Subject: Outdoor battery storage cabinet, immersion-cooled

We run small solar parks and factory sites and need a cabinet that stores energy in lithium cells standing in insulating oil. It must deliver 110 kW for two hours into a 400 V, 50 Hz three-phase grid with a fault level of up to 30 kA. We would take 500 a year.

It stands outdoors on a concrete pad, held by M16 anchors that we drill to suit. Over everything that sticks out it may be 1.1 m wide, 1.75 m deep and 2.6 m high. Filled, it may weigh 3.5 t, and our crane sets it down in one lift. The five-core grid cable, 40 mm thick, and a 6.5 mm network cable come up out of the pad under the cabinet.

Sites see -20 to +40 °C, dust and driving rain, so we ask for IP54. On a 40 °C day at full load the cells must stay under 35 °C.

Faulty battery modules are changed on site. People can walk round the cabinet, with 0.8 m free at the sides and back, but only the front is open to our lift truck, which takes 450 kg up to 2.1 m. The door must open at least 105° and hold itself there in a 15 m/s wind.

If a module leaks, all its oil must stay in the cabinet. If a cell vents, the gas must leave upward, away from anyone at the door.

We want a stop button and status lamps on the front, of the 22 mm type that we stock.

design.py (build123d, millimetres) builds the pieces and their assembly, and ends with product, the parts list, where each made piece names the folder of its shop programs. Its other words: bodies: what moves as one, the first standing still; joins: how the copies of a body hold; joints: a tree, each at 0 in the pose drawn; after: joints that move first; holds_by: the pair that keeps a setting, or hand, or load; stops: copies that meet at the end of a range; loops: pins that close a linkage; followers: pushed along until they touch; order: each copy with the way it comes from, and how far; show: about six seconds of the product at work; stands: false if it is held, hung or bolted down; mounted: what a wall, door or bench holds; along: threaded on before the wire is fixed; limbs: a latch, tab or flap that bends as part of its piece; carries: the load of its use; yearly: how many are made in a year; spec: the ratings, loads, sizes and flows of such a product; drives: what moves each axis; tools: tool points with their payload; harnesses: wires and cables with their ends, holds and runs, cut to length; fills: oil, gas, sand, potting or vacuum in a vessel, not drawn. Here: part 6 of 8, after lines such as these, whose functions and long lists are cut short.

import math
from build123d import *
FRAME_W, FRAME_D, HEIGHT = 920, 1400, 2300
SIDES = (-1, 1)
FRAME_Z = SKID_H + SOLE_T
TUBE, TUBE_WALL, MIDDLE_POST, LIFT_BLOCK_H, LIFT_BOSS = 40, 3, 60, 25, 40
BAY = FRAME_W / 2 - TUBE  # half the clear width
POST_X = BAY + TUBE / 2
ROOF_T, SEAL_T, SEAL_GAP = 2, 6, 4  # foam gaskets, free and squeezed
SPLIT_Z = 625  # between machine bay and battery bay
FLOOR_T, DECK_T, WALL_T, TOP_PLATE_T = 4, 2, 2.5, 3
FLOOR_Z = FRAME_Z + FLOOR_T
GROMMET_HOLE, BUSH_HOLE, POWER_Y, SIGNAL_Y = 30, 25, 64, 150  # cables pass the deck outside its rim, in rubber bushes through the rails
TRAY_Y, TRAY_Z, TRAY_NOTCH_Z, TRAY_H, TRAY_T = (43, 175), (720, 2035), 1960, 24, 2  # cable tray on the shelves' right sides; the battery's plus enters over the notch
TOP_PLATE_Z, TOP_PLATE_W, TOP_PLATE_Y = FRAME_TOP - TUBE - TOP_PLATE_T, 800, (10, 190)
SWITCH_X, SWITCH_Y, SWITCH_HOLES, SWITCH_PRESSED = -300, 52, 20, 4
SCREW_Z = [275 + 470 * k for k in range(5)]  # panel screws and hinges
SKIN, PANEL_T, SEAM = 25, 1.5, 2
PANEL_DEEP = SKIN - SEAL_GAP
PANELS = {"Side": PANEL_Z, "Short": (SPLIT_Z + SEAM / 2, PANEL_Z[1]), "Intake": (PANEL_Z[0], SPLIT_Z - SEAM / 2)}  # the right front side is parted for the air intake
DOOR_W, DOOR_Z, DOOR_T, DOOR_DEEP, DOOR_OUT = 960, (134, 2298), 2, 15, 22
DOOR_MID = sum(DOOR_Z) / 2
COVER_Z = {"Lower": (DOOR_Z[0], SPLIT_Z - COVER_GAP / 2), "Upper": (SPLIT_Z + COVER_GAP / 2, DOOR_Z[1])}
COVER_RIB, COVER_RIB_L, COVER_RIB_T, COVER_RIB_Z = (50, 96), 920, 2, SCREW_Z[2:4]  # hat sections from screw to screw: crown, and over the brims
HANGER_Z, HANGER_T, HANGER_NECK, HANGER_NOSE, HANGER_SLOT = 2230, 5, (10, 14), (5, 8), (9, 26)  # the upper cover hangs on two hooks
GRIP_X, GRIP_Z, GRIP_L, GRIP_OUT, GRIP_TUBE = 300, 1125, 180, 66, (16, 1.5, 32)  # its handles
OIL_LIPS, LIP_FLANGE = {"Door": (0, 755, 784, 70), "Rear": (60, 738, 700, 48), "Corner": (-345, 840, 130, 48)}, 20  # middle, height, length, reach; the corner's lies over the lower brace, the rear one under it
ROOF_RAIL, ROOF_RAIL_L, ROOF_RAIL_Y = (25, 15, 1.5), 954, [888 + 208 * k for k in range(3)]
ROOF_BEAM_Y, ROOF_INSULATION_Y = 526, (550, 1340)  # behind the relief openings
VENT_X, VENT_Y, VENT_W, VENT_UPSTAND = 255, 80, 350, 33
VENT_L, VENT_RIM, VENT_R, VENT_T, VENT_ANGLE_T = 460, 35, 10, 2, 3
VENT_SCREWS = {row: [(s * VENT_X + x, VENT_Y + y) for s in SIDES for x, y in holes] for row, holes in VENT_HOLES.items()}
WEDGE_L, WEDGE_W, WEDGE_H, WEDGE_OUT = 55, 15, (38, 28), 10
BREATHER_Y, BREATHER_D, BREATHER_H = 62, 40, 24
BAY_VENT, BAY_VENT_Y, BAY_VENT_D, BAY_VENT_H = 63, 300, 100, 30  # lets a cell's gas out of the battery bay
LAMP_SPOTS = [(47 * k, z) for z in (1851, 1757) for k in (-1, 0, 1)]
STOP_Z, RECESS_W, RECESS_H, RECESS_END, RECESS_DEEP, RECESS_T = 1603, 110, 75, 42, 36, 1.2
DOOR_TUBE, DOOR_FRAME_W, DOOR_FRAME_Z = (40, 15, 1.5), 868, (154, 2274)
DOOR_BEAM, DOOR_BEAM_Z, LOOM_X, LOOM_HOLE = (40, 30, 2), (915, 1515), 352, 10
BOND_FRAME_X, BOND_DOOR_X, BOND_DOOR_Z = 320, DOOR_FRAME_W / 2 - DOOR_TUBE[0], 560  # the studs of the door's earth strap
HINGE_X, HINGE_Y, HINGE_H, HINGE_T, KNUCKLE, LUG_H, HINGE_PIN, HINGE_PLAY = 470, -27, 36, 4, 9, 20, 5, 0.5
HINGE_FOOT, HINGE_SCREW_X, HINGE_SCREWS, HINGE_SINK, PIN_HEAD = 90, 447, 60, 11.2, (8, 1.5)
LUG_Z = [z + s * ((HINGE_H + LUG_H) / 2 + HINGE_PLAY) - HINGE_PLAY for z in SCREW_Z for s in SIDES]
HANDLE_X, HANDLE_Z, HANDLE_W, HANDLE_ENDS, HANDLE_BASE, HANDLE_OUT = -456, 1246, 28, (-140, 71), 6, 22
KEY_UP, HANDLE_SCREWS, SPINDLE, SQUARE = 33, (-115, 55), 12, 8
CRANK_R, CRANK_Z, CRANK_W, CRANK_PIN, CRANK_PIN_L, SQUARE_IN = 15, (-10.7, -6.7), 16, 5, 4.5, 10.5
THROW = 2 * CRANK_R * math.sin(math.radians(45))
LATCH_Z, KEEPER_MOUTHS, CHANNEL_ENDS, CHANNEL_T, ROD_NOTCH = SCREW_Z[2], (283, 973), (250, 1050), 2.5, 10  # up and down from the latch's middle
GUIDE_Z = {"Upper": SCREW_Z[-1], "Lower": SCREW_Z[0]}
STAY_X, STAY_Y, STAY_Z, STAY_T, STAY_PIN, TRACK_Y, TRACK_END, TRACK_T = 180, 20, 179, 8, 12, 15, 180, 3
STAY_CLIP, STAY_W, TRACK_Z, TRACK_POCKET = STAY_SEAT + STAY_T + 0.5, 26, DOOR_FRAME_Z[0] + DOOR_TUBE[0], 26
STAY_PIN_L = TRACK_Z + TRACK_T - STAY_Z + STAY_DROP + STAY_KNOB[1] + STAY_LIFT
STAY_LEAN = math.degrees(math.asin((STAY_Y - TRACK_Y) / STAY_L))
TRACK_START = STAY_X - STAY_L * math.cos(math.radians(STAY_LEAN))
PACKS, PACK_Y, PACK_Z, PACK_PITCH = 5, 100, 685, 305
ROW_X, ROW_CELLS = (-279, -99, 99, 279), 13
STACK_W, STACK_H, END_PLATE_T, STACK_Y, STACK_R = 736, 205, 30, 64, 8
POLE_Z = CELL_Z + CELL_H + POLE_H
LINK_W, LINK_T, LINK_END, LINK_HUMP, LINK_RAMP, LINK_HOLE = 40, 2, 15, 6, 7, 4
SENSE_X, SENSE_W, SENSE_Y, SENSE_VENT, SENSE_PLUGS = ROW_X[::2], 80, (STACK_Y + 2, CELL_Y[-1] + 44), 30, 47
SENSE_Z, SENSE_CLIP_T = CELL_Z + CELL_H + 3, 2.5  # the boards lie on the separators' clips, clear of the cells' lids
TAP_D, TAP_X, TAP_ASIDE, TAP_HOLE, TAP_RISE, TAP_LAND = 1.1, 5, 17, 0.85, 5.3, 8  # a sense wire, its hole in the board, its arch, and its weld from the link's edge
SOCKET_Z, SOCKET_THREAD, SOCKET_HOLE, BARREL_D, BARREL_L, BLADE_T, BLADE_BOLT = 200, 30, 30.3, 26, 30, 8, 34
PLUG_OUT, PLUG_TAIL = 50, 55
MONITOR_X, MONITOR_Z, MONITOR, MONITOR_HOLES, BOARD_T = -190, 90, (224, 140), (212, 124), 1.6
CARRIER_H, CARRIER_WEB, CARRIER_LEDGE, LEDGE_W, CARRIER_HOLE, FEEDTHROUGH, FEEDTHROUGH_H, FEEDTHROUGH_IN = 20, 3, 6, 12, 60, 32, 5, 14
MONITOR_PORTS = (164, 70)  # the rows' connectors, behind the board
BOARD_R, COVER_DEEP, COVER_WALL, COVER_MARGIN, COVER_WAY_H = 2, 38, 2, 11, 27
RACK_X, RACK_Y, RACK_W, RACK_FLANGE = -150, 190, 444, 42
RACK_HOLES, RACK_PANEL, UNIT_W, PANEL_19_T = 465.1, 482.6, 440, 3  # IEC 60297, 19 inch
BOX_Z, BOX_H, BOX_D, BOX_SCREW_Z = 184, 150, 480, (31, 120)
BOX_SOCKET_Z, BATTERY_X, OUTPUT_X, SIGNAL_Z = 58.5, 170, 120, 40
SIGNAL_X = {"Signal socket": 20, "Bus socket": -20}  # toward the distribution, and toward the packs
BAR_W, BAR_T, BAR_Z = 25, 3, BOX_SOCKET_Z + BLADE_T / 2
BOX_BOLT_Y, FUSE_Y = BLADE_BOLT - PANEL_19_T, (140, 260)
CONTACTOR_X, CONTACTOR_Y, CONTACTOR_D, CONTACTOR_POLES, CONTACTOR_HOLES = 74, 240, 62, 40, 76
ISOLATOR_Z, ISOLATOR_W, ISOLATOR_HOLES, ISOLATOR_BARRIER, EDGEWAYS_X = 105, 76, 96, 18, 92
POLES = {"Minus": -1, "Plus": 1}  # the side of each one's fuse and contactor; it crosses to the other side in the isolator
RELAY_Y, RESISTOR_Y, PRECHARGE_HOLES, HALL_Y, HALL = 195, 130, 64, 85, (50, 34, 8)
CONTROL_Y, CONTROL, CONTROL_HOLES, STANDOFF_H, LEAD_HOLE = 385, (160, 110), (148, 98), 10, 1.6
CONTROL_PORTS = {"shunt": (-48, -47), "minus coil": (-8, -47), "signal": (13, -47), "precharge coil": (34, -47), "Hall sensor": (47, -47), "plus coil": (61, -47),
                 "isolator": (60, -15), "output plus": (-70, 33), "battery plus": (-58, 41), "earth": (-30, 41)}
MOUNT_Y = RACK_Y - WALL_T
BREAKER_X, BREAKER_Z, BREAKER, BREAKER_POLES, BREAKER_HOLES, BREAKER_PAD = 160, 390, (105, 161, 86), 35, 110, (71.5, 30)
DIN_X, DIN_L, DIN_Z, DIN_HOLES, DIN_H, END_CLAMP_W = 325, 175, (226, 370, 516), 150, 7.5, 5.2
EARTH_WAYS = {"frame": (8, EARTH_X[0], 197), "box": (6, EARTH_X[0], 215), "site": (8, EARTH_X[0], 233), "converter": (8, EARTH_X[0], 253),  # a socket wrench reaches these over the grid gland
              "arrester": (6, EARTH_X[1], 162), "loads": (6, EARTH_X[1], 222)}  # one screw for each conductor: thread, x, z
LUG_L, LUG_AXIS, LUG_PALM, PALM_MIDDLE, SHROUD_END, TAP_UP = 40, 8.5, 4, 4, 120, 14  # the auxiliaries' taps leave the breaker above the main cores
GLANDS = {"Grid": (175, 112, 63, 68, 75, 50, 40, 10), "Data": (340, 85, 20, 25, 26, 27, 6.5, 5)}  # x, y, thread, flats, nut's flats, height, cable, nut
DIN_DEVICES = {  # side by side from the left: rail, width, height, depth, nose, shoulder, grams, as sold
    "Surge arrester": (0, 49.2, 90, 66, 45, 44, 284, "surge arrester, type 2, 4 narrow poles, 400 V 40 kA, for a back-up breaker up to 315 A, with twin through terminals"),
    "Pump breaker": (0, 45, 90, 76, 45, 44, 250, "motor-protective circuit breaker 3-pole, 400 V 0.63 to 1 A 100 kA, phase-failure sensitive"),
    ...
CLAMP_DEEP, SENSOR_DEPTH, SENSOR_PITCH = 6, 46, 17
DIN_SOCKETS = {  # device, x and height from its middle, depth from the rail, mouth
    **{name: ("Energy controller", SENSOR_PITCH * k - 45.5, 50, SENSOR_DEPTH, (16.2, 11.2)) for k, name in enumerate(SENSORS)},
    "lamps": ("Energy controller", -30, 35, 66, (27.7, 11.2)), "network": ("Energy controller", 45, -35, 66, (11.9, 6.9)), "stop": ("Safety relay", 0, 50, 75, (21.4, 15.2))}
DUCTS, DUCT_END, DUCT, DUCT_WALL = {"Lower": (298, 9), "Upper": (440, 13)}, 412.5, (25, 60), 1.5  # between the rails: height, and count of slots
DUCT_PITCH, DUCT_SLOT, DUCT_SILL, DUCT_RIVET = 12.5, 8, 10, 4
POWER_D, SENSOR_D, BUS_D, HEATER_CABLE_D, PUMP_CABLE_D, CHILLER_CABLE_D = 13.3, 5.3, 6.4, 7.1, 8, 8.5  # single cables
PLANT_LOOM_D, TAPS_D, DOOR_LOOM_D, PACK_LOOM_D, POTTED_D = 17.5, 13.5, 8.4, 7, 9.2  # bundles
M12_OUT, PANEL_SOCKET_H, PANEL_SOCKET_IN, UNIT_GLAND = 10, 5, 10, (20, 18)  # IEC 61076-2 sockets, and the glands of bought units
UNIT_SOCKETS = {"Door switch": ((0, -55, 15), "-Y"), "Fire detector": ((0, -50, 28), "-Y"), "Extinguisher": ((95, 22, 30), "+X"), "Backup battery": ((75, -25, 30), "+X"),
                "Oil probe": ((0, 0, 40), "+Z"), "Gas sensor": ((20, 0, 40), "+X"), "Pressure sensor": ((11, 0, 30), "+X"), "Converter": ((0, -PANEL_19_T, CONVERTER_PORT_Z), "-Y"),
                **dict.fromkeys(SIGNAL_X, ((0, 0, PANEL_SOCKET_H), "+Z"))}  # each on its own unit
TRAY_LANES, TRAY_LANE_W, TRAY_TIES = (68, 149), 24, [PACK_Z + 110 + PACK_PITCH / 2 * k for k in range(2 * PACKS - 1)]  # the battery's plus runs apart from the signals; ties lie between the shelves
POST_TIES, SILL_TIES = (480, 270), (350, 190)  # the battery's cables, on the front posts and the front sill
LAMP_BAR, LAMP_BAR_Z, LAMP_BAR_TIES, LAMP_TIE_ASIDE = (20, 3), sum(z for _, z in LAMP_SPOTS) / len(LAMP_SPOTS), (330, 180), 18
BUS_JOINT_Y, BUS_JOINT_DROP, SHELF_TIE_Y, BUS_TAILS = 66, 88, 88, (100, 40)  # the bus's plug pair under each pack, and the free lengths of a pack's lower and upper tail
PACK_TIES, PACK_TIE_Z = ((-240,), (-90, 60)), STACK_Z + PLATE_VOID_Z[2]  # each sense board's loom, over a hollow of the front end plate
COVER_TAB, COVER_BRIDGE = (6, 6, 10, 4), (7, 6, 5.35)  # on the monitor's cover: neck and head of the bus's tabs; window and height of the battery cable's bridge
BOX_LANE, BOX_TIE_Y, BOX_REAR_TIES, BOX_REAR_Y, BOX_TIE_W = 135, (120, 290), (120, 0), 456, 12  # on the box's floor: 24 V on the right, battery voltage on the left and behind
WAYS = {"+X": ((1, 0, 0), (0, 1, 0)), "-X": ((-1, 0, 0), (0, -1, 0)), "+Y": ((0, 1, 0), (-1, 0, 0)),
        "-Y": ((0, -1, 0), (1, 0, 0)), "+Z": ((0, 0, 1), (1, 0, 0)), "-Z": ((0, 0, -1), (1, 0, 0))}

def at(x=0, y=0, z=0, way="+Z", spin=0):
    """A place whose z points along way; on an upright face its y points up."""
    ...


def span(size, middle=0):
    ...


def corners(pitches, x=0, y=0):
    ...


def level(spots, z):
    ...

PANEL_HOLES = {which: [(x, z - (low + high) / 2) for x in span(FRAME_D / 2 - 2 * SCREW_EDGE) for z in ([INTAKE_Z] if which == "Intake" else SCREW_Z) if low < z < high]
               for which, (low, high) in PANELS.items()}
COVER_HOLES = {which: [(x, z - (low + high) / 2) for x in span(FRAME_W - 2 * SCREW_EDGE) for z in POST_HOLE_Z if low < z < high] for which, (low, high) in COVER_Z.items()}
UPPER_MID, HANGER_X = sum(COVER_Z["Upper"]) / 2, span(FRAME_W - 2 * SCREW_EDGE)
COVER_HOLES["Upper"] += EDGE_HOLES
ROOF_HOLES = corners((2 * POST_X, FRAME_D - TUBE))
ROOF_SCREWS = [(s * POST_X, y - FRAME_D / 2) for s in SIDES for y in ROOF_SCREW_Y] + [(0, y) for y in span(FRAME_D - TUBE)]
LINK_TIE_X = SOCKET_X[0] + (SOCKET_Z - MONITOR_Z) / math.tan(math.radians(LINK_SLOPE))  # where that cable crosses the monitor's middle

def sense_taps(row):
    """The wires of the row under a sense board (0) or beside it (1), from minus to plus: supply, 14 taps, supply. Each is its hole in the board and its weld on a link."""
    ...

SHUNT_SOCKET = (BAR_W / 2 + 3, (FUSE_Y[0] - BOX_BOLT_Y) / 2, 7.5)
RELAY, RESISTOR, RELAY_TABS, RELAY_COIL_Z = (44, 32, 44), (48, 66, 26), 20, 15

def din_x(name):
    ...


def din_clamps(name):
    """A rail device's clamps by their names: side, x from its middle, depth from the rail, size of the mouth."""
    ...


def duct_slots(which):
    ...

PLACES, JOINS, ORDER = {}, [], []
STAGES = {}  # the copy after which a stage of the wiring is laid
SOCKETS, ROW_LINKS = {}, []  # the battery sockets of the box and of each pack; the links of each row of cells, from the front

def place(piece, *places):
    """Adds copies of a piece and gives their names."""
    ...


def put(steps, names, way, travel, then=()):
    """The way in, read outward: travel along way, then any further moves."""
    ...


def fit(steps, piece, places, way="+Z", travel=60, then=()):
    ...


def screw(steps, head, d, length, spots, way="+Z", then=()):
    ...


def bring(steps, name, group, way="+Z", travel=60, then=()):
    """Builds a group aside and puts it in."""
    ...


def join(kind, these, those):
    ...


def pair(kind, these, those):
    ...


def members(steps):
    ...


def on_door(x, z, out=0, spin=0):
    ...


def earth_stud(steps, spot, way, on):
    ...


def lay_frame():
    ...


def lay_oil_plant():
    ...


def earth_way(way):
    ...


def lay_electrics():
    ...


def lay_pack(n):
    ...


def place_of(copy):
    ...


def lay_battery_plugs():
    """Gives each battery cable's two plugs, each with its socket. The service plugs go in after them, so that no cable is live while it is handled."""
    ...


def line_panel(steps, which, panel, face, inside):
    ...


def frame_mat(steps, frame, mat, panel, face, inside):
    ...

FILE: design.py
def lay_skin():
    steps, middle = [], FRAME_D / 2
    roof = fit(steps, "Roof", [at(0, middle, HEIGHT)])
    rails = fit(steps, "Roof rail", [at(0, y, HEIGHT + ROOF_RAIL[1] / 2) for y in ROOF_RAIL_Y])
    wedges = fit(steps, "Vent wedge", [at(s * VENT_X - VENT_W / 2 - WEDGE_OUT, VENT_Y, HEIGHT) for s in SIDES])
    join("weld", rails + wedges, roof)
    for x, way in zip(span(ROOF_RAIL_L), ("-X", "+X")):
        pair("press", fit(steps, "Rail plug", [at(x, y, HEIGHT + ROOF_RAIL[1] / 2, way) for y in ROOF_RAIL_Y], way), rails)
    fit(steps, "Relief panel", [at(s * VENT_X, VENT_Y, HEIGHT) for s in SIDES])
    fit(steps, "Vent angle", [at(s * VENT_X, VENT_Y, HEIGHT + VENT_T) for s in SIDES])
    screw(steps, "Button", 5, 10, level(VENT_SCREWS["Front"], HEIGHT + VENT_T + VENT_ANGLE_T))
    fit(steps, "Breather", [at(0, BREATHER_Y, HEIGHT)])
    fit(steps, "Locknut M20", [at(0, BREATHER_Y, HEIGHT - ROOF_T, "-Z")], "-Z")
    fit(steps, "Bay vent", [at(0, BAY_VENT_Y, HEIGHT)])
    fit(steps, "Locknut M63", [at(0, BAY_VENT_Y, HEIGHT - ROOF_T, "-Z")], "-Z")
    join("glue", fit(steps, "Roof gasket", [at(0, middle, HEIGHT - ROOF_T - SEAL_T)], "-Z"), roof)
    join("glue", fit(steps, "Roof insulation", [at(0, sum(ROOF_INSULATION_Y) / 2, HEIGHT - ROOF_T)], "-Z"), roof)
    bring(ORDER, "roof", steps)
    screw(ORDER, "Hexagon", 20, 25, [(x, middle + y, HEIGHT) for x, y in ROOF_HOLES])  # the roof's screws and relief panels are bedded in sealant
    fit(ORDER, "Roof screw", [at(x, middle + y, HEIGHT) for x, y in ROOF_SCREWS])
    screw(ORDER, "Button", 5, 10, level(VENT_SCREWS["Rear"], HEIGHT + VENT_T))

    front, rear = span(middle, middle)
    for which, s, y in (("Side", -1, front), ("Side", -1, rear), ("Side", 1, rear), ("Short", 1, front), ("Intake", 1, front)):
        way, inside = ("+X", "-X")[::s]
        steps, face = [], at(s * (FRAME_W / 2 + SKIN), y, sum(PANELS[which]) / 2, way)
        panel = fit(steps, f"{which} panel", [face])
        liner = frame_mat(steps, "Intake frame", "Intake filter mat", panel, face, inside) if which == "Intake" else line_panel(steps, which, panel, face, inside)
        join("glue", fit(steps, f"{which} gasket", [face * Pos(0, 0, -PANEL_DEEP - SEAL_T)], inside), liner)
        bring(ORDER, panel[0].lower(), steps, way)
        fit(ORDER, "Panel screw", [face * Pos(*spot) for spot in PANEL_HOLES[which]], way)
    for which, heights in COVER_Z.items():
        steps, face = [], at(0, FRAME_D + SKIN, sum(heights) / 2, "+Y")
        cover = fit(steps, f"{which} rear cover", [face])
        if which == "Upper":
            join("weld", fit(steps, "Cover handle", [at(s * GRIP_X, FRAME_D + SKIN, GRIP_Z - GRIP_L / 2) for s in SIDES], "+Y"), cover)
            ribs = fit(steps, "Cover rib", [face * Pos(0, z - UPPER_MID, -PANEL_T) for z in COVER_RIB_Z], "-Y")
            join("weld", ribs, cover)
            liner = line_panel(steps, "Rear", cover, face, "-Y")
            join("glue", liner, ribs)
            for lip in ("Rear", "Corner"):  # the adhesive also seals the seam
                x, z = OIL_LIPS[lip][:2]
                join("glue", fit(steps, f"{lip} lip", [at(x, FRAME_D + SEAL_GAP, z, spin=180)], "-Y"), liner)
        else:
            liner = frame_mat(steps, "Outlet frame", "Rear filter mat", cover, face, "-Y")
        join("glue", fit(steps, f"{which} rear gasket", [face * Pos(0, 0, -PANEL_DEEP - SEAL_T)], "-Y"), liner)
        bring(ORDER, f"{which.lower()} rear cover", steps, "+Y", *((3, [[0, 0, HANGER_NOSE[1] + 1], [0, 60, 0]]) if which == "Upper" else ()))
        fit(ORDER, "Panel screw", [face * Pos(*spot) for spot in COVER_HOLES[which]], "+Y")


def lay_door():
    """Gives the bodies that move with the door."""
    steps, back, (wide, deep, _) = [], DOOR_T - DOOR_OUT, DOOR_TUBE
    door = fit(steps, "Door", [on_door(0, DOOR_MID)])
    stiles = fit(steps, "Door stile", [on_door(x, sum(DOOR_FRAME_Z) / 2, -DOOR_T - deep / 2, 180 * (x < 0)) for x in span(DOOR_FRAME_W - wide)], "+Y")
    ribs = fit(steps, "Door rib", [on_door(0, z, -DOOR_T - deep / 2) for z in (DOOR_FRAME_Z[0] + wide / 2, DOOR_FRAME_Z[1] - wide / 2)], "+Y")
    seal_rib = fit(steps, "Door seal rib", [on_door(0, SPLIT_Z, -DOOR_T - deep / 2)], "+Y")
    beams = fit(steps, "Door beam", [on_door(0, z, -DOOR_T - DOOR_BEAM[1] / 2) for z in DOOR_BEAM_Z], "+Y")
    channels = fit(steps, "Rod channel", [on_door(HANDLE_X, LATCH_Z, spin=90 + 90 * s) for s in SIDES], "+Y")
    join("weld", seal_rib + beams + channels, door + stiles[:1])
    join("weld", seal_rib + beams, stiles[1:])
    join("weld", fit(steps, "Lamp bar", [on_door(0, LAMP_BAR_Z, -DOOR_T - deep)], "+Y"), stiles)
    join("weld", fit(steps, "Door lip", [at(0, back, OIL_LIPS["Door"][1])], "+Y"), door)
    lugs = fit(steps, "Hinge lug", [at(HINGE_X, HINGE_Y, z) for z in LUG_Z], "-Y")
    guides = fit(steps, "Rod guide", [on_door(HANDLE_X, z) for z in GUIDE_Z.values()], "-Y")
    join("weld", stiles + ribs + lugs + guides + fit(steps, "Stop recess", [on_door(0, STOP_Z)], "+Y"), door)  # sealer closes the seams between the welds
    join("weld", fit(steps, "Stay track", [at(TRACK_END, TRACK_Y, TRACK_Z)], "+Y"), ribs[:1])
    join("weld", fit(steps, "Switch striker", [at(SWITCH_X, back + deep, TOP_PLATE_Z - 12.5, "+Y")], "+Y"), ribs[-1:])
    earth_stud(steps, at(BOND_DOOR_X, back + deep / 2, BOND_DOOR_Z, "-X"), "-X", stiles[1:])
    join("glue", fit(steps, "Door gasket", [at(0, back + deep, sum(DOOR_FRAME_Z) / 2, "+Y")], "+Y"), stiles + ribs + seal_rib)
    join("snap", fit(steps, "Loom bush", [at(LOOM_X, back + deep / 2, SPLIT_Z - wide / 2)], travel=50), seal_rib)

    fit(steps, "Lamp", [on_door(x, z) for x, z in LAMP_SPOTS], "-Y")
    stop = on_door(0, STOP_Z, -RECESS_DEEP)
    head = place("Stop button head", stop)
    put(steps, place("Stop button body", stop) + head, "-Y", 60)
    fit(steps, "Device nut", [at(x, back, z, "+Y") for x, z in LAMP_SPOTS] + [at(0, RECESS_DEEP + RECESS_T - DOOR_OUT, STOP_Z, "+Y")], "+Y")
    fit(steps, "Stop button contacts", [stop], "+Y")

    handle = on_door(HANDLE_X, HANDLE_Z)
    cam, rods = fit(steps, "Latch cam", [handle], "+Y"), {}
    for which, s in zip(GUIDE_Z, (1, -1)):  # each slides in from the door's end, while the loose cam lies against the skin
        rods[f"{which.lower()} rod"] = fit(steps, f"{which} latch rod", [handle * Rot(0, 0, 90 - 90 * s)], "+Z", 90 * s, [[3.25 * s, 0, 0], [0, 0, 1200 * s]])
        steps[-1]["aside"] = {cam[0]: [0, -CRANK_PIN_L, 0]}
    spindle, lever, lock = place("Handle spindle", handle), place("Handle lever", handle), place("Handle lock", handle * Pos(0, KEY_UP, HANDLE_OUT))
    put(steps, place("Handle housing", handle) + spindle + lever + lock, "-Y", 60)
    screw(steps, "Button", 4, 6, [(HANDLE_X, back, HANDLE_Z + y) for y in HANDLE_SCREWS], "+Y")
    cam = cam + screw(steps, "Button", 5, 10, [(HANDLE_X, -CRANK_Z[0] - DOOR_OUT, HANDLE_Z)], "+Y")  # with thread locker

    leaves = fit(ORDER, "Hinge leaf", [at(HINGE_X, HINGE_Y, z) for z in SCREW_Z], "-Y")
    screw(ORDER, "Countersunk", 5, 10, [(HINGE_SCREW_X, -HINGE_T, h) for z in SCREW_Z for h in span(HINGE_SCREWS, z)], "-Y")
    arm = fit(ORDER, "Stay arm", [at(STAY_X, STAY_Y, STAY_Z, spin=180 + STAY_LEAN)], travel=20)
    fit(ORDER, "Stay clip", [at(STAY_X, STAY_Y, FRAME_Z + TUBE + STAY_CLIP, spin=90)], "-Y")
    bring(ORDER, "door", steps, "-X", 15, [[0, -150, 0]])  # it is hung ajar, behind the knuckles, and shut with its rods drawn back
    ORDER[-1].update(turn={"at": [HINGE_X, HINGE_Y, LATCH_Z], "axis": [0, 0, 1], "angle": 3}, aside={names[0]: [0, 0, s * THROW] for names, s in zip(rods.values(), SIDES)})
    pair("press", fit(ORDER, "Hinge pin", [at(HINGE_X, HINGE_Y, z) for z in SCREW_Z], travel=90), leaves)
    from_left = [[0, TUBE, 0], [-FRAME_W, 0, 0]]
    catch = fit(ORDER, "Stay catch", [at(TRACK_START, TRACK_Y, TRACK_Z + TRACK_T)], "+Z", 10, from_left)
    pin = fit(ORDER, "Stay pin", [at(TRACK_START, TRACK_Y, STAY_Z)], "+Z", STAY_PIN_L, from_left)
    join("press", pin, arm)

    moving = {"key": lock, "spindle": spindle + cam, "lever": lever, **rods, "stop head": head}
    return {"door": [name for name in members(steps) if not any(name in names for names in moving.values())], **moving, "stay": arm + pin, "stay catch": catch}


lay_frame()
lay_oil_plant()
lay_electrics()
for number in range(PACKS):
    lay_pack(number)
BATTERY_PLUGS = lay_battery_plugs()
DOOR_BODIES = lay_door()
lay_skin()


# ---------------------------------------------------------------- Wiring

BATTERY_AMPS, GRID_AMPS, CHILLER_AMPS, HEATER_AMPS, PUMP_AMPS, SUPPLY_AMPS = 172, 180, 10.5, 4.4, 0.7, 0.5
PHASES = {"L1": "brown", "L2": "black", "L3": "grey"}  # IEC 60445
EARTH, PLUS_24, MINUS_24 = "green-yellow", "dark blue", "blue-white"  # IEC 60204-1
M12_COLOURS = ("brown", "white", "blue", "black")  # IEC 60947-5-2, from pin 1
BUS_CORES = {"+24V": (2, "red", 0.7), "GND": (3, "black", 1.3), "CAN_H": (4, "white", 0.05), "CAN_L": (5, "blue", 0.05)}  # M12 pin by CiA 303-1; the screen lies on the shell, and pin 1 takes a fifth line
BUS_CABLE, SENSOR_CABLE = ("5x0.34 screened CAN cable with twisted pairs", BUS_D), ("4x0.34 PUR sensor cable", SENSOR_D)
LOOM = ["MINUS", *[f"TAP{tap}" for tap in range(ROW_CELLS + 1)], "PLUS"]  # a row's loom, from its last pin: 14 taps between the two leads that feed the monitor chip, so that no tap carries its supply current
FINE_D, SENSE_D = 1.6, 2.2  # 0.34 mm2, and 0.75 mm2 silicone
RAIL_UNDER, RAIL_OVER = span(TUBE, SPLIT_Z)
PLUG_L = {"M12 power": 46, "M12": 40, "RJ45": 22, "Mini-Fit": 11, "pluggable": 10, "Micro-Fit": 8, "ferrule": 5}  # from the socket's mouth to the free cable
ELBOW = 24, 7.5  # an angled M12 plug: out of the socket, then along the cable
CABLE_BEND, WIDE_BEND = 30, 65  # the radii at which sheathed cables are laid
SPIRAL_T, RING_PLAY = 0.8, 0.7  # the wall of a spiral wrap; a ring on its screw, and the screw in its hole
DUCT_PAST = 4  # wires turn this far past a duct's middle, which leaves room for their bend
HARNESSES = []


def toward(way):
    return Vector(WAYS[way][0] if isinstance(way, str) else way).normalized()


def bundle(*sizes):
    return 1.2 * math.hypot(*sizes) if sizes[1:] else sizes[0]


def moved(spot, **axes):
    """The spot with some of its x, y and z replaced."""
    return Vector(*(axes.get(axis, u) for axis, u in zip("xyz", spot)))


class Harness:
    """Laid after the step that puts the copy after. Spots and ways are given in the frame origin."""

    def __init__(self, name, after, origin=Location()):
        self.origin, self.spots, self.backs = origin, {}, {}
        self.ends, self.holds, self.runs, self.wires, self.cables = {}, {}, [], [], []
        HARNESSES.append({"name": name, "after": after, "ends": self.ends, "holds": self.holds, "runs": self.runs, "wires": self.wires, "cables": self.cables})

    def point(self, spot):
        return [round(u, 2) + 0.0 for u in (self.origin * Pos(*spot)).position]

    def entry(self, name, spot, words):
        self.spots[name], turn_only = Vector(*spot), Location((0, 0, 0), self.origin.orientation)
        ways = {key: [round(u, 3) + 0.0 for u in (turn_only * Pos(*toward(words[key]))).position] for key in ("out", "row", "exit", "along") if key in words}
        pins = {"pins": {pin: self.point(place) for pin, place in words["pins"].items()}} if "pins" in words else {}
        return {**words, "at": self.point(spot), **ways, **pins}

    def loose_end(self, name, by, spot, **words):
        self.ends[name] = self.entry(name, spot, {"by": by, **words})
        lengths = ELBOW if "exit" in words else [length for kind, length in PLUG_L.items() if by.startswith(kind)][:1]
        self.backs[name] = sum((toward(words[key]) * length for key, length in zip(("out", "exit"), lengths)), self.spots[name])
        return name

    def end(self, name, on, by, spot, out, **words):
        return self.loose_end(name, by, spot, on=on, out=out, **words)

    def board(self, name, board, ref, **words):
        self.ends[name] = {"board": board, "ref": f"J{ref}", **words}
        return name

    def tie(self, name, on, seat, off, along, d):
        """Holds a bundle of the size d on the face that lies at seat and looks toward off."""
        self.holds[name] = self.entry(name, Vector(*seat) + toward(off) * d / 2, {"tie": on, "along": along})
        return name

    def ties(self, name, on, seats, off, along, d):
        return [self.tie(f"{name} {k + 1}", on, seat, off, along, d) for k, seat in enumerate(seats)]

    def hold(self, name, spot, along, **words):
        self.holds[name] = self.entry(name, spot, {**words, "along": along})
        return name

    def run(self, *via, **words):
        self.runs.append({"via": [step if isinstance(step, (str, int, float)) else self.point(step) for step in via], **words})

    def dress(self, *via, **words):
        """Bent by hand along the points, which give its length."""
        self.run(*[part for step in via[:-1] for part in ((step, 0) if isinstance(step, str) else (step,))], via[-1], dressed=True, **words)

    def lay(self, *via, bend=CABLE_BEND, **words):
        """A springy cable: each free length is that of its way, with the corners rounded."""
        stops, steps = [k for k, step in enumerate(via) if isinstance(step, str)], []
        for a, b in zip(stops, stops[1:]):
            points = [{**self.spots, **self.backs}[step] if isinstance(step, str) else Vector(*step) for step in via[a:b + 1]]
            legs = [q - p for p, q in zip(points, points[1:])]
            turns = [(math.radians(u.get_angle(v)), min(u.length, v.length)) for u, v in zip(legs, legs[1:])]
            saved = sum(min(bend, room / math.tan(angle / 2)) * (2 * math.tan(angle / 2) - angle) for angle, room in turns if angle)
            steps += [via[a], round(sum(leg.length for leg in legs) - saved), *via[a + 1:b]]
        self.run(*steps, via[-1], **words)

    def wire(self, net, start, end, size, amps=0):
        self.wires.append([net, *(pin if "." in pin else pin + ".1" for pin in (start, end)), size, amps])

    def single(self, net, size, amps, *via, **words):
        self.dress(*via, **words)
        self.wire(net, via[0], via[-1], size, amps)

    def cable(self, kind, d, start, end, cores=(), **words):
        cores = {"cores": [[net, str(here), str(there), colour, amps] for net, here, there, colour, amps in cores]} if cores else {}
        self.cables.append({"kind": kind, "d": d, "from": start, "to": end, **cores, **words})

    def m12(self, name, unit, pins=4, **words):
        spot, way = UNIT_SOCKETS[unit]
        mouth = Plane(PLACES[unit][0] * at(*spot, way)).offset(M12_OUT)
        return self.end(name, f"{unit}-1", f"M12 {pins}", mouth.origin, mouth.z_dir, **words)

    def clamp(self, device, *clamps):
        """A ferrule in each of these clamps of a rail device."""
        spots = [clamp_spot(device, clamp) for clamp in clamps]
        pins = {"pins": dict(zip(clamps, spots))} if clamps[1:] else {}
        return self.end(f"{device} {clamps[0]}", f"{device}-1", "ferrule", sum(spots, Vector()) / len(spots), (0, 0, din_clamps(device)[clamps[0]][0]), **pins)

    def socket(self, name, by, **words):
        device, x, z, depth, _ = DIN_SOCKETS[name]
        spot = din_x(device) + x, MOUNT_Y - DIN_H - depth, DIN_Z[DIN_DEVICES[device][0]] + z
        return self.end(f"{name} port", f"{device}-1", by, spot, (0, 0, z), row="+X", **words)

    def lug(self, name, on, thread, screw_at, out, row="-Y"):
        """A compression lug, placed by the middle of its palm."""
        return self.end(name, on, f"ring M{thread}", Vector(*screw_at) + toward(out) * PALM_MIDDLE * (thread > 6), out, row=row)

    def ring(self, name, on, screw_at, out, row="+Z", **words):
        """A light terminal under an M8 contact screw, drawn toward its wire by its play."""
        return self.end(name, on, "ring M8", Vector(*screw_at) + toward(out).project_to_plane(Plane((0, 0, 0), z_dir=toward(row))).normalized() * RING_PLAY, out, row=row, **words)

    def earth(self, way, out):
        return self.lug(f"earth bar {way}", "Earth bar-1", EARTH_WAYS[way][0], earth_way(way), out)

    def duct_way(self, which, end, past):
        """From an end to just past the duct's middle: by the nearest slot, or by the open end."""
        spot, z = self.spots[end], DUCTS[which][0]
        slot = min(duct_slots(which), key=lambda x: abs(x - spot.X))
        if abs(spot.Z - z) < DUCT[0] / 2:
            return []
        if abs(slot - spot.X) > 1.5 * DUCT_PITCH:
            return [moved(spot, z=z)]
        x, side = min(max(spot.X, slot - DUCT_WALL), slot + DUCT_WALL), math.copysign(1, spot.Z - z)
        return [moved(spot, x=x, z=z + side * (DUCT[0] / 2 + 3)), moved(spot, x=x, z=z - side * past)]

    def duct(self, which, start, end, **words):
        """A wire between clamps that nearly face each other only crosses the duct."""
        apart = self.spots[end] - self.spots[start]
        past, inside = -3 if abs(apart.X) < DUCT[0] < abs(apart.Z) / 2 else DUCT_PAST, {"in": f"{which} duct-1"} if abs(apart.X) > 4 * DUCT[0] else {}
        self.dress(start, *self.duct_way(which, start, past), *self.duct_way(which, end, past)[::-1], end, **inside, **words)

    def ducted(self, which, net, size, amps, start, end):
        ends = self.clamp(*start), self.clamp(*end)
        self.duct(which, *ends)
        self.wire(net, *ends, size, amps)


def clamp_spot(device, clamp):
    (rail, _, h, *_), (side, x, depth, _) = DIN_DEVICES[device], din_clamps(device)[clamp]
    return Vector(din_x(device) + x, MOUNT_Y - DIN_H - depth, DIN_Z[rail] + side * (h / 2 - CLAMP_DEEP))


def battery_cable(name, **words):
    """Gives the harness, and for each of its plugs a function for the spot that lies so far beyond its tail."""
    cable, beyond = Harness(name, BATTERY_PLUGS[name][-1][0]), []
    for end, (plug, socket), more in zip("ab", BATTERY_PLUGS[name], ({}, words)):
        tail = Plane(place_of(plug) * at(PLUG_TAIL, 0, PLUG_OUT, "+X"))
        cable.end(end, socket, "push-pull 1", tail.origin, tail.z_dir, drawn=plug, amps=250, mm2=70, keyed="by a coding key", **more)
        beyond.append(lambda length, tail=tail: tail.offset(length).origin)
    cable.wire(name.upper().replace(" ", "_"), "a", "b", "70 mm2 orange silicone 1000 V", BATTERY_AMPS)
    return cable, *beyond


def wire_battery():
    lead, r = 25, POWER_D / 2
    for pole in POLES:  # bowed forward, so that either plug pulls off alone
        cable, low, high = battery_cable(f"Converter {pole.lower()}")
        cable.run("a", 216, (low(0) + high(0)) / 2 - Vector(0, lead, 0), "b")
    for n in range(1, PACKS):
        cable, low, high = battery_cable(f"Pack link {n}")
        seat = LINK_TIE_X, PACK_Y - COVER_DEEP - COVER_BRIDGE[2], PACK_Z + PACK_PITCH * n + MONITOR_Z
        tie = cable.tie("cover", f"Monitor cover-{n + 1}", seat, "-Y", high(0) - high(1), POWER_D)
        cable.dress("a", low(8 * lead), tie, "b")

    cable, pack, box = battery_cable("Battery minus", fitted_in_place=True)
    bush = cable.hold("bush", (-POST_X, POWER_Y, SPLIT_Z), "-Z", by="Power bush-1")
    post = cable.tie("post", "Corner post-1", (-POST_X, TUBE, POST_TIES[0]), "+Y", "-Z", POWER_D)
    cable.dress("a", pack(math.sqrt(2) * (POST_X + pack(0).X)), (-POST_X, POWER_Y, PACK_Z), bush, (-POST_X, POWER_Y, RAIL_UNDER - lead), (-POST_X, TUBE + r, POST_TIES[0] + lead),
                post, (-POST_X, TUBE + r, POST_TIES[0] - 2 * lead), box(2 * lead), "b")

    cable, pack, box = battery_cable("Battery plus", fitted_in_place=True)
    lane = BAY + TRAY_T, TRAY_LANES[0]
    tray = cable.ties("tray", "Cable tray-1", [(*lane, z) for z in TRAY_TIES[::-1] if z < TRAY_NOTCH_Z], "+X", "-Z", POWER_D)
    bush = cable.hold("bush", (POST_X, POWER_Y, SPLIT_Z), "-Z", by="Power bush-2")
    post = cable.ties("post", "Hinge post-1", [(POST_X, TUBE, z) for z in POST_TIES], "+Y", "-Z", POWER_D)
    sill = cable.ties("sill", "Front sill-1", [(x, TUBE, FRAME_Z + TUBE / 2) for x in SILL_TIES], "+Y", "-X", POWER_D)
    spots, down, left = cable.spots, Vector(0, 0, -lead), Vector(-lead, 0, 0)
    cable.dress("a", pack(lead), moved(spots[tray[0]], z=TRAY_NOTCH_Z + 35), *tray, spots[tray[-1]] + 2 * down, (POST_X, POWER_Y, RAIL_OVER + lead), bush, (POST_X, POWER_Y, RAIL_UNDER - lead),
                spots[post[0]] - down, *post, spots[post[-1]] + down, spots[sill[0]] - left, *sill, spots[sill[-1]] + 3 * left, box(2 * lead), "b")

def wire_sense_board(n, k):
    """Each wire arches from its hole in the board, across the way that the stack moves, to the flat of its link."""
    board = f"Sense board-{len(SENSE_X) * n + k + 1}"
    taps = Harness(f"Pack {n + 1} taps {k + 1}", board, place_of(board) * Pos(0, 0, BOARD_T))
    for row, s in enumerate(SIDES):
        bar, *links, cross = ROW_LINKS[len(ROW_X) * n + 2 * k + row]
        for j, (line, link, ((x, y), (u, v))) in enumerate(zip(LOOM, [bar, bar, *links, cross, cross][::-s], sense_taps(row))):
            name, back = f"ROW{row + 1}_{line}", -math.copysign(1, u)
            hole = taps.board(f"{name} hole", board, 3 + (len(LOOM) + 1) * row + j, out=[0, 0, 1])
            weld = taps.end(f"{name} weld", link, "weld", (u, v, POLE_Z + LINK_T - SENSE_Z - BOARD_T + TAP_D / 2), (back, 0, 0))
            aside = [(SENSE_W / 2, y, TAP_RISE)] * (v != y and u > SENSE_W)
            taps.single(f"{name}_LINK", "0.25 mm2 red PTFE", 0.1, hole, (x, y, TAP_RISE), *aside, (u + 2 * back * TAP_LAND, v, TAP_RISE), moved(taps.spots[weld], x=u + back * TAP_LAND / 2), weld)


def wire_pack_loom(n):
    """One loom runs from both sense boards to the monitor. It is potted in the feedthrough."""
    loom, monitor = Harness(f"Pack {n + 1} loom", STAGES[f"pack {n + 1}"], at(0, PACK_Y, PACK_Z + PACK_PITCH * n)), f"Monitor board-{n + 1}"
    wall = loom.hold("feedthrough", (MONITOR_X, (FEEDTHROUGH_IN - FEEDTHROUGH_H) / 2, MONITOR_Z), "-Y", by=f"Sense feedthrough-{n + 1}")
    meeting = loom.hold("meeting", (MONITOR_X, 2 * FEEDTHROUGH_IN, MONITOR_Z), "-Y")
    loom.dress(meeting, wall)
    for k, (x, ties) in enumerate(zip(SENSE_X, PACK_TIES)):
        board, inward, y, top = f"Sense board-{len(SENSE_X) * n + k + 1}", (MONITOR_X - x, 0, 0), BLADE_BOLT, SENSE_Z + 3 * BOARD_T
        fork = loom.hold(f"fork {k + 1}", (x, y, SOCKET_Z), "-Z")
        plate = loom.ties(f"plate {k + 1}", f"Front end plate-{n + 1}", [(u, STACK_Y, PACK_TIE_Z) for u in ties[::-1]], "-Y", inward, PACK_LOOM_D)
        loom.dress(fork, (x, y, SOCKET_Z - 15), moved(loom.spots[plate[0]], x=x), *plate, loom.spots[plate[-1]] + toward(inward) * 25, (MONITOR_X, 50, MONITOR_Z), meeting, cover="braid")
        probes = loom.board(f"probes {k + 1}", board, 1)
        loom.dress(probes, (x, y, top), fork)
        for side, u in enumerate(span(SENSE_PLUGS, x)):
            row = 2 * k + side
            cells = loom.board(f"row {row + 1}", board, 2 + (len(LOOM) + 1) * side, keyed="by its branch's place and label")
            inputs, heat = (loom.board(f"{name} {row + 1}", monitor, ref + 2 * row, fitted_in_place=True, keyed="by its label") for name, ref in (("inputs", 3), ("heat", 4)))
            loom.dress(cells, (u, y, top), (x, y, SOCKET_Z + 10), fork)
            across, high = corners(MONITOR_PORTS)[row]
            for plug, length, bow in ((inputs, 115, 1.2), (heat, *((130, 1.7) if across * high > 0 else (110, 0.7)))):  # long enough to plug with the board held off
                loom.run(wall, length, (MONITOR_X + across / 3, -CARRIER_H / 2, MONITOR_Z + bow * high), plug)
            nets = [(line, line, f"{cells}.{pin}", f"{inputs}.{pin}") for pin, line in enumerate(LOOM[::-1], 1)]
            nets += [(here, there, f"{probes}.{(pin, 7 - pin)[side]}", f"{heat}.{pin}") for pin, (here, there) in enumerate((("NTC2", "NTC2"), ("RETURN", "MINUS"), ("NTC1", "NTC1")), 1)]
            for here, there, start, end in nets:
                colour = {"PLUS": "red", "MINUS": "black"}.get(there, "white" if there in LOOM else "yellow")
                loom.wire(">".join(dict.fromkeys((f"ROW{side + 1}_{here}", f"ROW{row + 1}_{there}"))), start, end, f"AWG26 {colour} PTFE", 0.1)


def bus_lines(fifth, amps=0.01):
    """In the order of the boards' pins: net, M12 pin, colour, amps."""
    return [(net, *rest) for net, rest in {**BUS_CORES, fifth: (1, "grey", amps)}.items()]


def bus_joint(n):
    """Where the bus parts below pack n, and the way from there toward that pack."""
    if n:
        return Vector(MONITOR_X, BUS_JOINT_Y, PACK_Z + PACK_PITCH * n - BUS_JOINT_DROP), Vector(0, 0, 1)
    return Vector(MONITOR_X - BUS_JOINT_DROP + 10, BUS_JOINT_Y, PACK_Z), Vector(1, 0, 0)


def wire_pack_bus(n):
    """Every pack has the same two tails, so it is drawn with its cover shut. The top one's free tail takes the terminator."""
    others = f"Pack {n} upper tail" if n else "Box and converter cables", f"Pack {n + 2} lower tail" if n < PACKS - 1 else "Bus terminator"
    for k, (which, line, s, other) in enumerate(zip(("lower", "upper"), ("BELOW", "ABOVE"), SIDES, others)):
        tail, cover, (spot, way) = Harness(f"Pack {n + 1} {which} tail", f"Monitor board-{n + 1}"), f"Monitor cover-{n + 1}", bus_joint(n + k)
        neck = PACK_Z + PACK_PITCH * n + MONITOR_Z + s * (MONITOR[1] / 2 + COVER_MARGIN - COVER_WALL + COVER_TAB[1] / 2)
        board = tail.board("board", f"Monitor board-{n + 1}", k + 1)
        tab = tail.tie("tab", cover, (MONITOR_X, PACK_Y - COVER_WAY_H, neck), "+Y", (0, 0, s), bundle(*5 * [FINE_D]))
        joint = tail.loose_end("joint", "Micro-Fit 2x3", spot, out=way * -s, mates=f"{other}.joint", after=f"@pack {PACKS}")
        tail.dress(board, tab)
        bow = [] if k else [(tail.spots[tab] + spot) / 2 - Vector(0, 20, 0) if n else tail.spots[tab] - Vector(0, 5, 22)]
        tail.run(tab, BUS_TAILS[k], *bow, joint, cover="twisted")
        for pin, (net, _, colour, amps) in enumerate(bus_lines(f"{line}>ADDRESS"), 1):
            tail.wire(net, f"{board}.{pin}", f"{joint}.{pin}", f"0.34 mm2 {colour}", min(amps, 0.2))


def wire_terminator():
    """A sleeve holds 120 ohms across the pair, and the other lines' capped ends."""
    stub, (spot, way) = Harness("Bus terminator", f"@pack {PACKS}"), bus_joint(PACKS)
    joint = stub.loose_end("joint", "Micro-Fit 2x3", spot, out=way, mates=f"Pack {PACKS} upper tail.joint")
    ends = {net: "resistor" if "CAN" in net else f"{net} cap" for net, *_ in bus_lines("ADDRESS")}
    stub.dress(joint, *[stub.loose_end(end, "splice", spot + way * 15 * k, along=way) for k, end in enumerate(dict.fromkeys(ends.values()), 1)], cover="shrink")
    for pin, (net, _, colour, amps) in enumerate(bus_lines("ADDRESS"), 1):
        stub.wire(net + ">TERMINATION" * ("CAN" in net), f"{joint}.{pin}", ends[net], f"0.34 mm2 {colour}", amps * ("CAN" in net))


def wire_box():
    origin, board, bars = at(RACK_X, RACK_Y, BOX_Z), "Control board-1", BAR_Z + BAR_T
    refs = ("signal", "isolator", "minus coil", "precharge coil", "plus coil", "Hall sensor", "output plus", "battery plus", "earth", "shunt")

    def port(harness, name, z, **words):
        """A port of the board, and the spot at the height z over it."""
        x, y = CONTROL_PORTS[name]
        return harness.board(name, board, refs.index(name) + 1, **words), (x, CONTROL_Y + y, z)

    def lane(harness, s, d):
        return harness.ties("floor", "Box tray-1", [(s * BOX_LANE, y, WALL_T) for y in BOX_TIE_Y[::-1]], "+Z", "-Y", d)

    def leads(harness, start, end, *lines):
        for pin, (net, colour, amps) in enumerate(lines, 1):
            harness.wire(net, f"{start}.{pin}", f"{end}.{pin}", f"0.34 mm2 {colour}", amps)

    loom = Harness("Box control", "Main fuse-2", origin)
    rear, front = lane(loom, 1, bundle(*15 * [FINE_D]))
    low, ahead = loom.spots[rear].Z, loom.spots[front] - Vector(0, 15, 0)
    splices = {net: loom.loose_end(f"{net} splice", "splice", loom.spots[front] + Vector(0, 25 * k, 0), along="-Y") for k, net in enumerate(BUS_CORES, 1)}  # staggered; both sockets share these lines
    loom.dress(rear, *reversed(splices.values()), front, cover="grey sleeve")
    for pin, (net, (_, colour, amps)) in enumerate(BUS_CORES.items(), 1):
        loom.wire(net, f"signal.{pin}", splices[net], f"0.34 mm2 {colour}", amps)
    for name, y, z in (("signal", 325, 52), ("Hall sensor", 315, 42), ("isolator", 350, 42)):
        loom.dress(*port(loom, name, z), (BOX_LANE - 30, CONTROL_Y + CONTROL_PORTS[name][1], z), (BOX_LANE, y, low), rear)
    hall = loom.end("Hall lead", "Hall sensor-1", "lead", (BATTERY_X, HALL_Y, BAR_Z + BAR_T / 2 - HALL[1] / 2), "-Z", row="+Y")
    loom.dress(front, moved(ahead, y=HALL_Y), (BATTERY_X, HALL_Y, 20), hall)
    leads(loom, "Hall sensor", hall, ("+5V", "red", 0.02), ("HALL_OUT", "yellow", 0.01), ("GND", "black", 0.02))
    contact = loom.end("isolator lead", "Battery isolator-1", "lead", (ISOLATOR_HOLES / 2, 70, ISOLATOR_Z - ISOLATOR_W / 2), "-Z", row="+Y")
    loom.dress(front, moved(ahead, y=HALL_Y), moved(loom.spots[contact], z=SIGNAL_Z), contact)
    leads(loom, "isolator", contact, ("SAFE", "grey", 0.65), ("COILS", "violet", 0.65))
    for (piece, x), fifth, y in zip(SIGNAL_X.items(), (("SAFE", 0.65), ("ADDRESS",)), (30, 45)):
        cups = loom.end(piece, f"{piece}-1", "solder", (x, PANEL_SOCKET_IN - PANEL_19_T, SIGNAL_Z), "+Y", row="+Z", pitch=2.5)
        loom.dress(front, moved(ahead, y=y + 20), (x + 40, y, SIGNAL_Z - 15), (x, y, SIGNAL_Z), cups, cover="twisted")
        for pin, (net, cup, colour, amps) in enumerate(bus_lines(*fifth), 1):
            loom.wire(net, splices.get(net, f"signal.{pin + (net == 'SAFE')}"), f"{cups}.{cup}", f"0.34 mm2 {colour}", amps)

    coils = Harness("Box coils", "Main fuse-2", origin)
    for k, (pole, s) in enumerate(POLES.items()):
        lead = coils.end(f"{pole} contactor", f"Main contactor-{k + 1}", "lead", (s * CONTACTOR_X, CONTACTOR_Y + CONTACTOR_D / 2, 20), "+Y", row="+Z")
        plug, over = port(coils, f"{pole.lower()} coil", 34, keyed="each lead reaches only its own socket")
        coils.dress(plug, over, coils.spots[lead] + Vector(0, 20, 0), lead)
        leads(coils, plug, lead, ("COILS", "red", 0.25), (pole.upper(), "black", 0.25), (f"{pole.upper()}_AUX", "white", 0.01), ("GND", "white", 0.01))
    tie = coils.tie("floor", "Box tray-1", (0, BOX_TIE_Y[1], WALL_T), "+Z", "-Y", bundle(FINE_D, FINE_D))
    coils.dress(*port(coils, "precharge coil", 34), coils.spots[tie] + Vector(0, 15, 0), tie, cover="twisted")
    for pin, (net, x) in enumerate(zip(("COILS", "PRE"), span(RELAY_TABS)), 1):
        tab = coils.end(f"relay A{pin}", "Precharge relay-1", "spade 4.8", (x, RELAY_Y + RELAY[1] / 2, WALL_T + RELAY_COIL_Z), "+Y", row="+X")
        coils.dress(tie, coils.spots[tie] - Vector(0, 15, 0), coils.spots[tab] + Vector(0, 30, 0), tab)
        coils.wire(net, f"precharge coil.{pin}", tab, f"0.34 mm2 {('red', 'black')[pin - 1]}", 0.15)

    # Wires at the battery's voltage are double insulated and laid apart, so that they can't be shorted.
    live, size = Harness("Box sensing", "Main fuse-2", origin), "0.75 mm2 orange silicone 1000 V"
    rear, front = lane(live, -1, bundle(SENSE_D, *3 * [FINE_D]))
    low, up = live.spots[rear].Z, {"out": [0, 0, 1]}
    live.dress(rear, front, cover="orange sleeve")
    shunt = live.end("shunt plug", "Shunt-1", "JST XH 3", Vector(-BATTERY_X, BOX_BOLT_Y, BAR_Z) + SHUNT_SOCKET, "+X", row="+Y")
    live.dress(*port(live, "shunt", 42), (-BOX_LANE, 338, 42), (-BOX_LANE, 315, low), rear, cover="twisted")
    live.dress(front, moved(live.spots[shunt], x=-BOX_LANE, z=low), moved(live.spots[shunt], x=-BOX_LANE), shunt, cover="twisted")
    leads(live, "shunt", shunt, *[(net, "orange silicone 1000 V", 0.01) for net in ("SHUNT_P", "SHUNT_N", "HV_GND")])
    ring = live.ring("output ring", "Plus output bar-1", (-OUTPUT_X, BOX_BOLT_Y, bars), "+X")
    plug, over = port(live, "output plus", 28, **up)
    live.dress(plug, over, moved(over, x=-BOX_LANE, z=low), rear)
    live.dress(front, (-BOX_LANE, 60, low), (-EDGEWAYS_X, BOX_BOLT_Y, 25), (-EDGEWAYS_X, BOX_BOLT_Y, bars + SENSE_D / 2), ring)
    live.wire("OUTPUT0", plug, ring, size, 0.01)
    ring = live.ring("battery ring", "Main fuse-2", (BATTERY_X, FUSE_Y[1], bars + BAR_T), "+Y")
    back = live.ties("back", "Box tray-1", [(x, BOX_REAR_Y, WALL_T) for x in BOX_REAR_TIES[::-1]], "+Z", "+X", SENSE_D)
    (plug, over), lying = port(live, "battery plus", 28, **up), live.spots[back[0]]
    live.single("BATTERY0", size, 0.01, plug, over, moved(over, y=BOX_REAR_Y), moved(lying, x=over[0] + 20), *back, moved(lying, x=BATTERY_X),
                moved(lying, x=BATTERY_X, y=CONTROL_Y), (BATTERY_X, BOX_TIE_Y[1] + 10, bars + BAR_T + SENSE_D / 2), ring)
    ring = live.end("earth ring", board, "ring M3", (*corners(CONTROL_HOLES, 0, CONTROL_Y)[-1], STANDOFF_H + BOARD_T), "-X", row="+Z")
    plug, over = port(live, "earth", 28, **up)
    live.single("EARTH0", f"0.75 mm2 {EARTH} silicone", 0.01, plug, over, moved(over, x=20), live.spots[ring] + Vector(-25, 0, SENSE_D / 2), ring)

    precharge, size = Harness("Precharge", "Main fuse-2", origin), "2.5 mm2 orange silicone 1000 V"  # 9.4 A, dying away within a second
    tabs = [precharge.end(f"relay {k + 1}", "Precharge relay-1", "spade 6.3", (x, RELAY_Y, WALL_T + RELAY[2]), "+Z", row="+X") for k, x in enumerate(span(RELAY_TABS))]
    tails = [precharge.end(f"resistor {k + 1}", "Precharge resistor-1", "lead", (x, RESISTOR_Y, WALL_T + RESISTOR[2]), "+Z") for k, x in enumerate(span(RELAY_TABS))]
    rings = [precharge.ring(f"contactor {k + 1}", bar, (CONTACTOR_X, y, bars), "-X") for k, (bar, y) in enumerate(zip(("Plus contactor bar-1", "Fuse bar-2"), span(CONTACTOR_POLES, CONTACTOR_Y)))]
    over, beside = ({name: moved(spot, **axes) for name, spot in precharge.spots.items()} for axes in ({"z": 80}, {"x": 35, "z": bars + 2}))
    precharge.single("BATTERY0", size, 1, rings[1], beside[rings[1]], over[tabs[1]], tabs[1])
    precharge.single("PRECHARGE", size, 1, tabs[0], over[tabs[0]], over[tails[0]], tails[0])
    precharge.single("PRECHARGED", size, 1, tails[1], moved(over[tails[1]], z=bars), beside[rings[0]], rings[0])


def breaker_pad(k, s):
    """Pole k's upper (1) or lower (-1) terminal."""
    return Vector(BREAKER_X + (k - 1) * BREAKER_POLES, MOUNT_Y - BREAKER_PAD[1], BREAKER_Z + s * BREAKER_PAD[0])


def through_gland(harness, which):
    """The site's cable comes up out of the pad; gives its open end, its gland, and the gland's mouth."""
    x, y, *_, height, _, nut = GLANDS[which]
    site = harness.loose_end("site", "open", (x, y, 0), out="+Z")
    gland = harness.hold("gland", (x, y, (FRAME_Z - nut + FLOOR_Z + height) / 2), "+Z", by=f"{which} gland-1")
    return site, gland, Vector(x, y, FLOOR_Z + height)
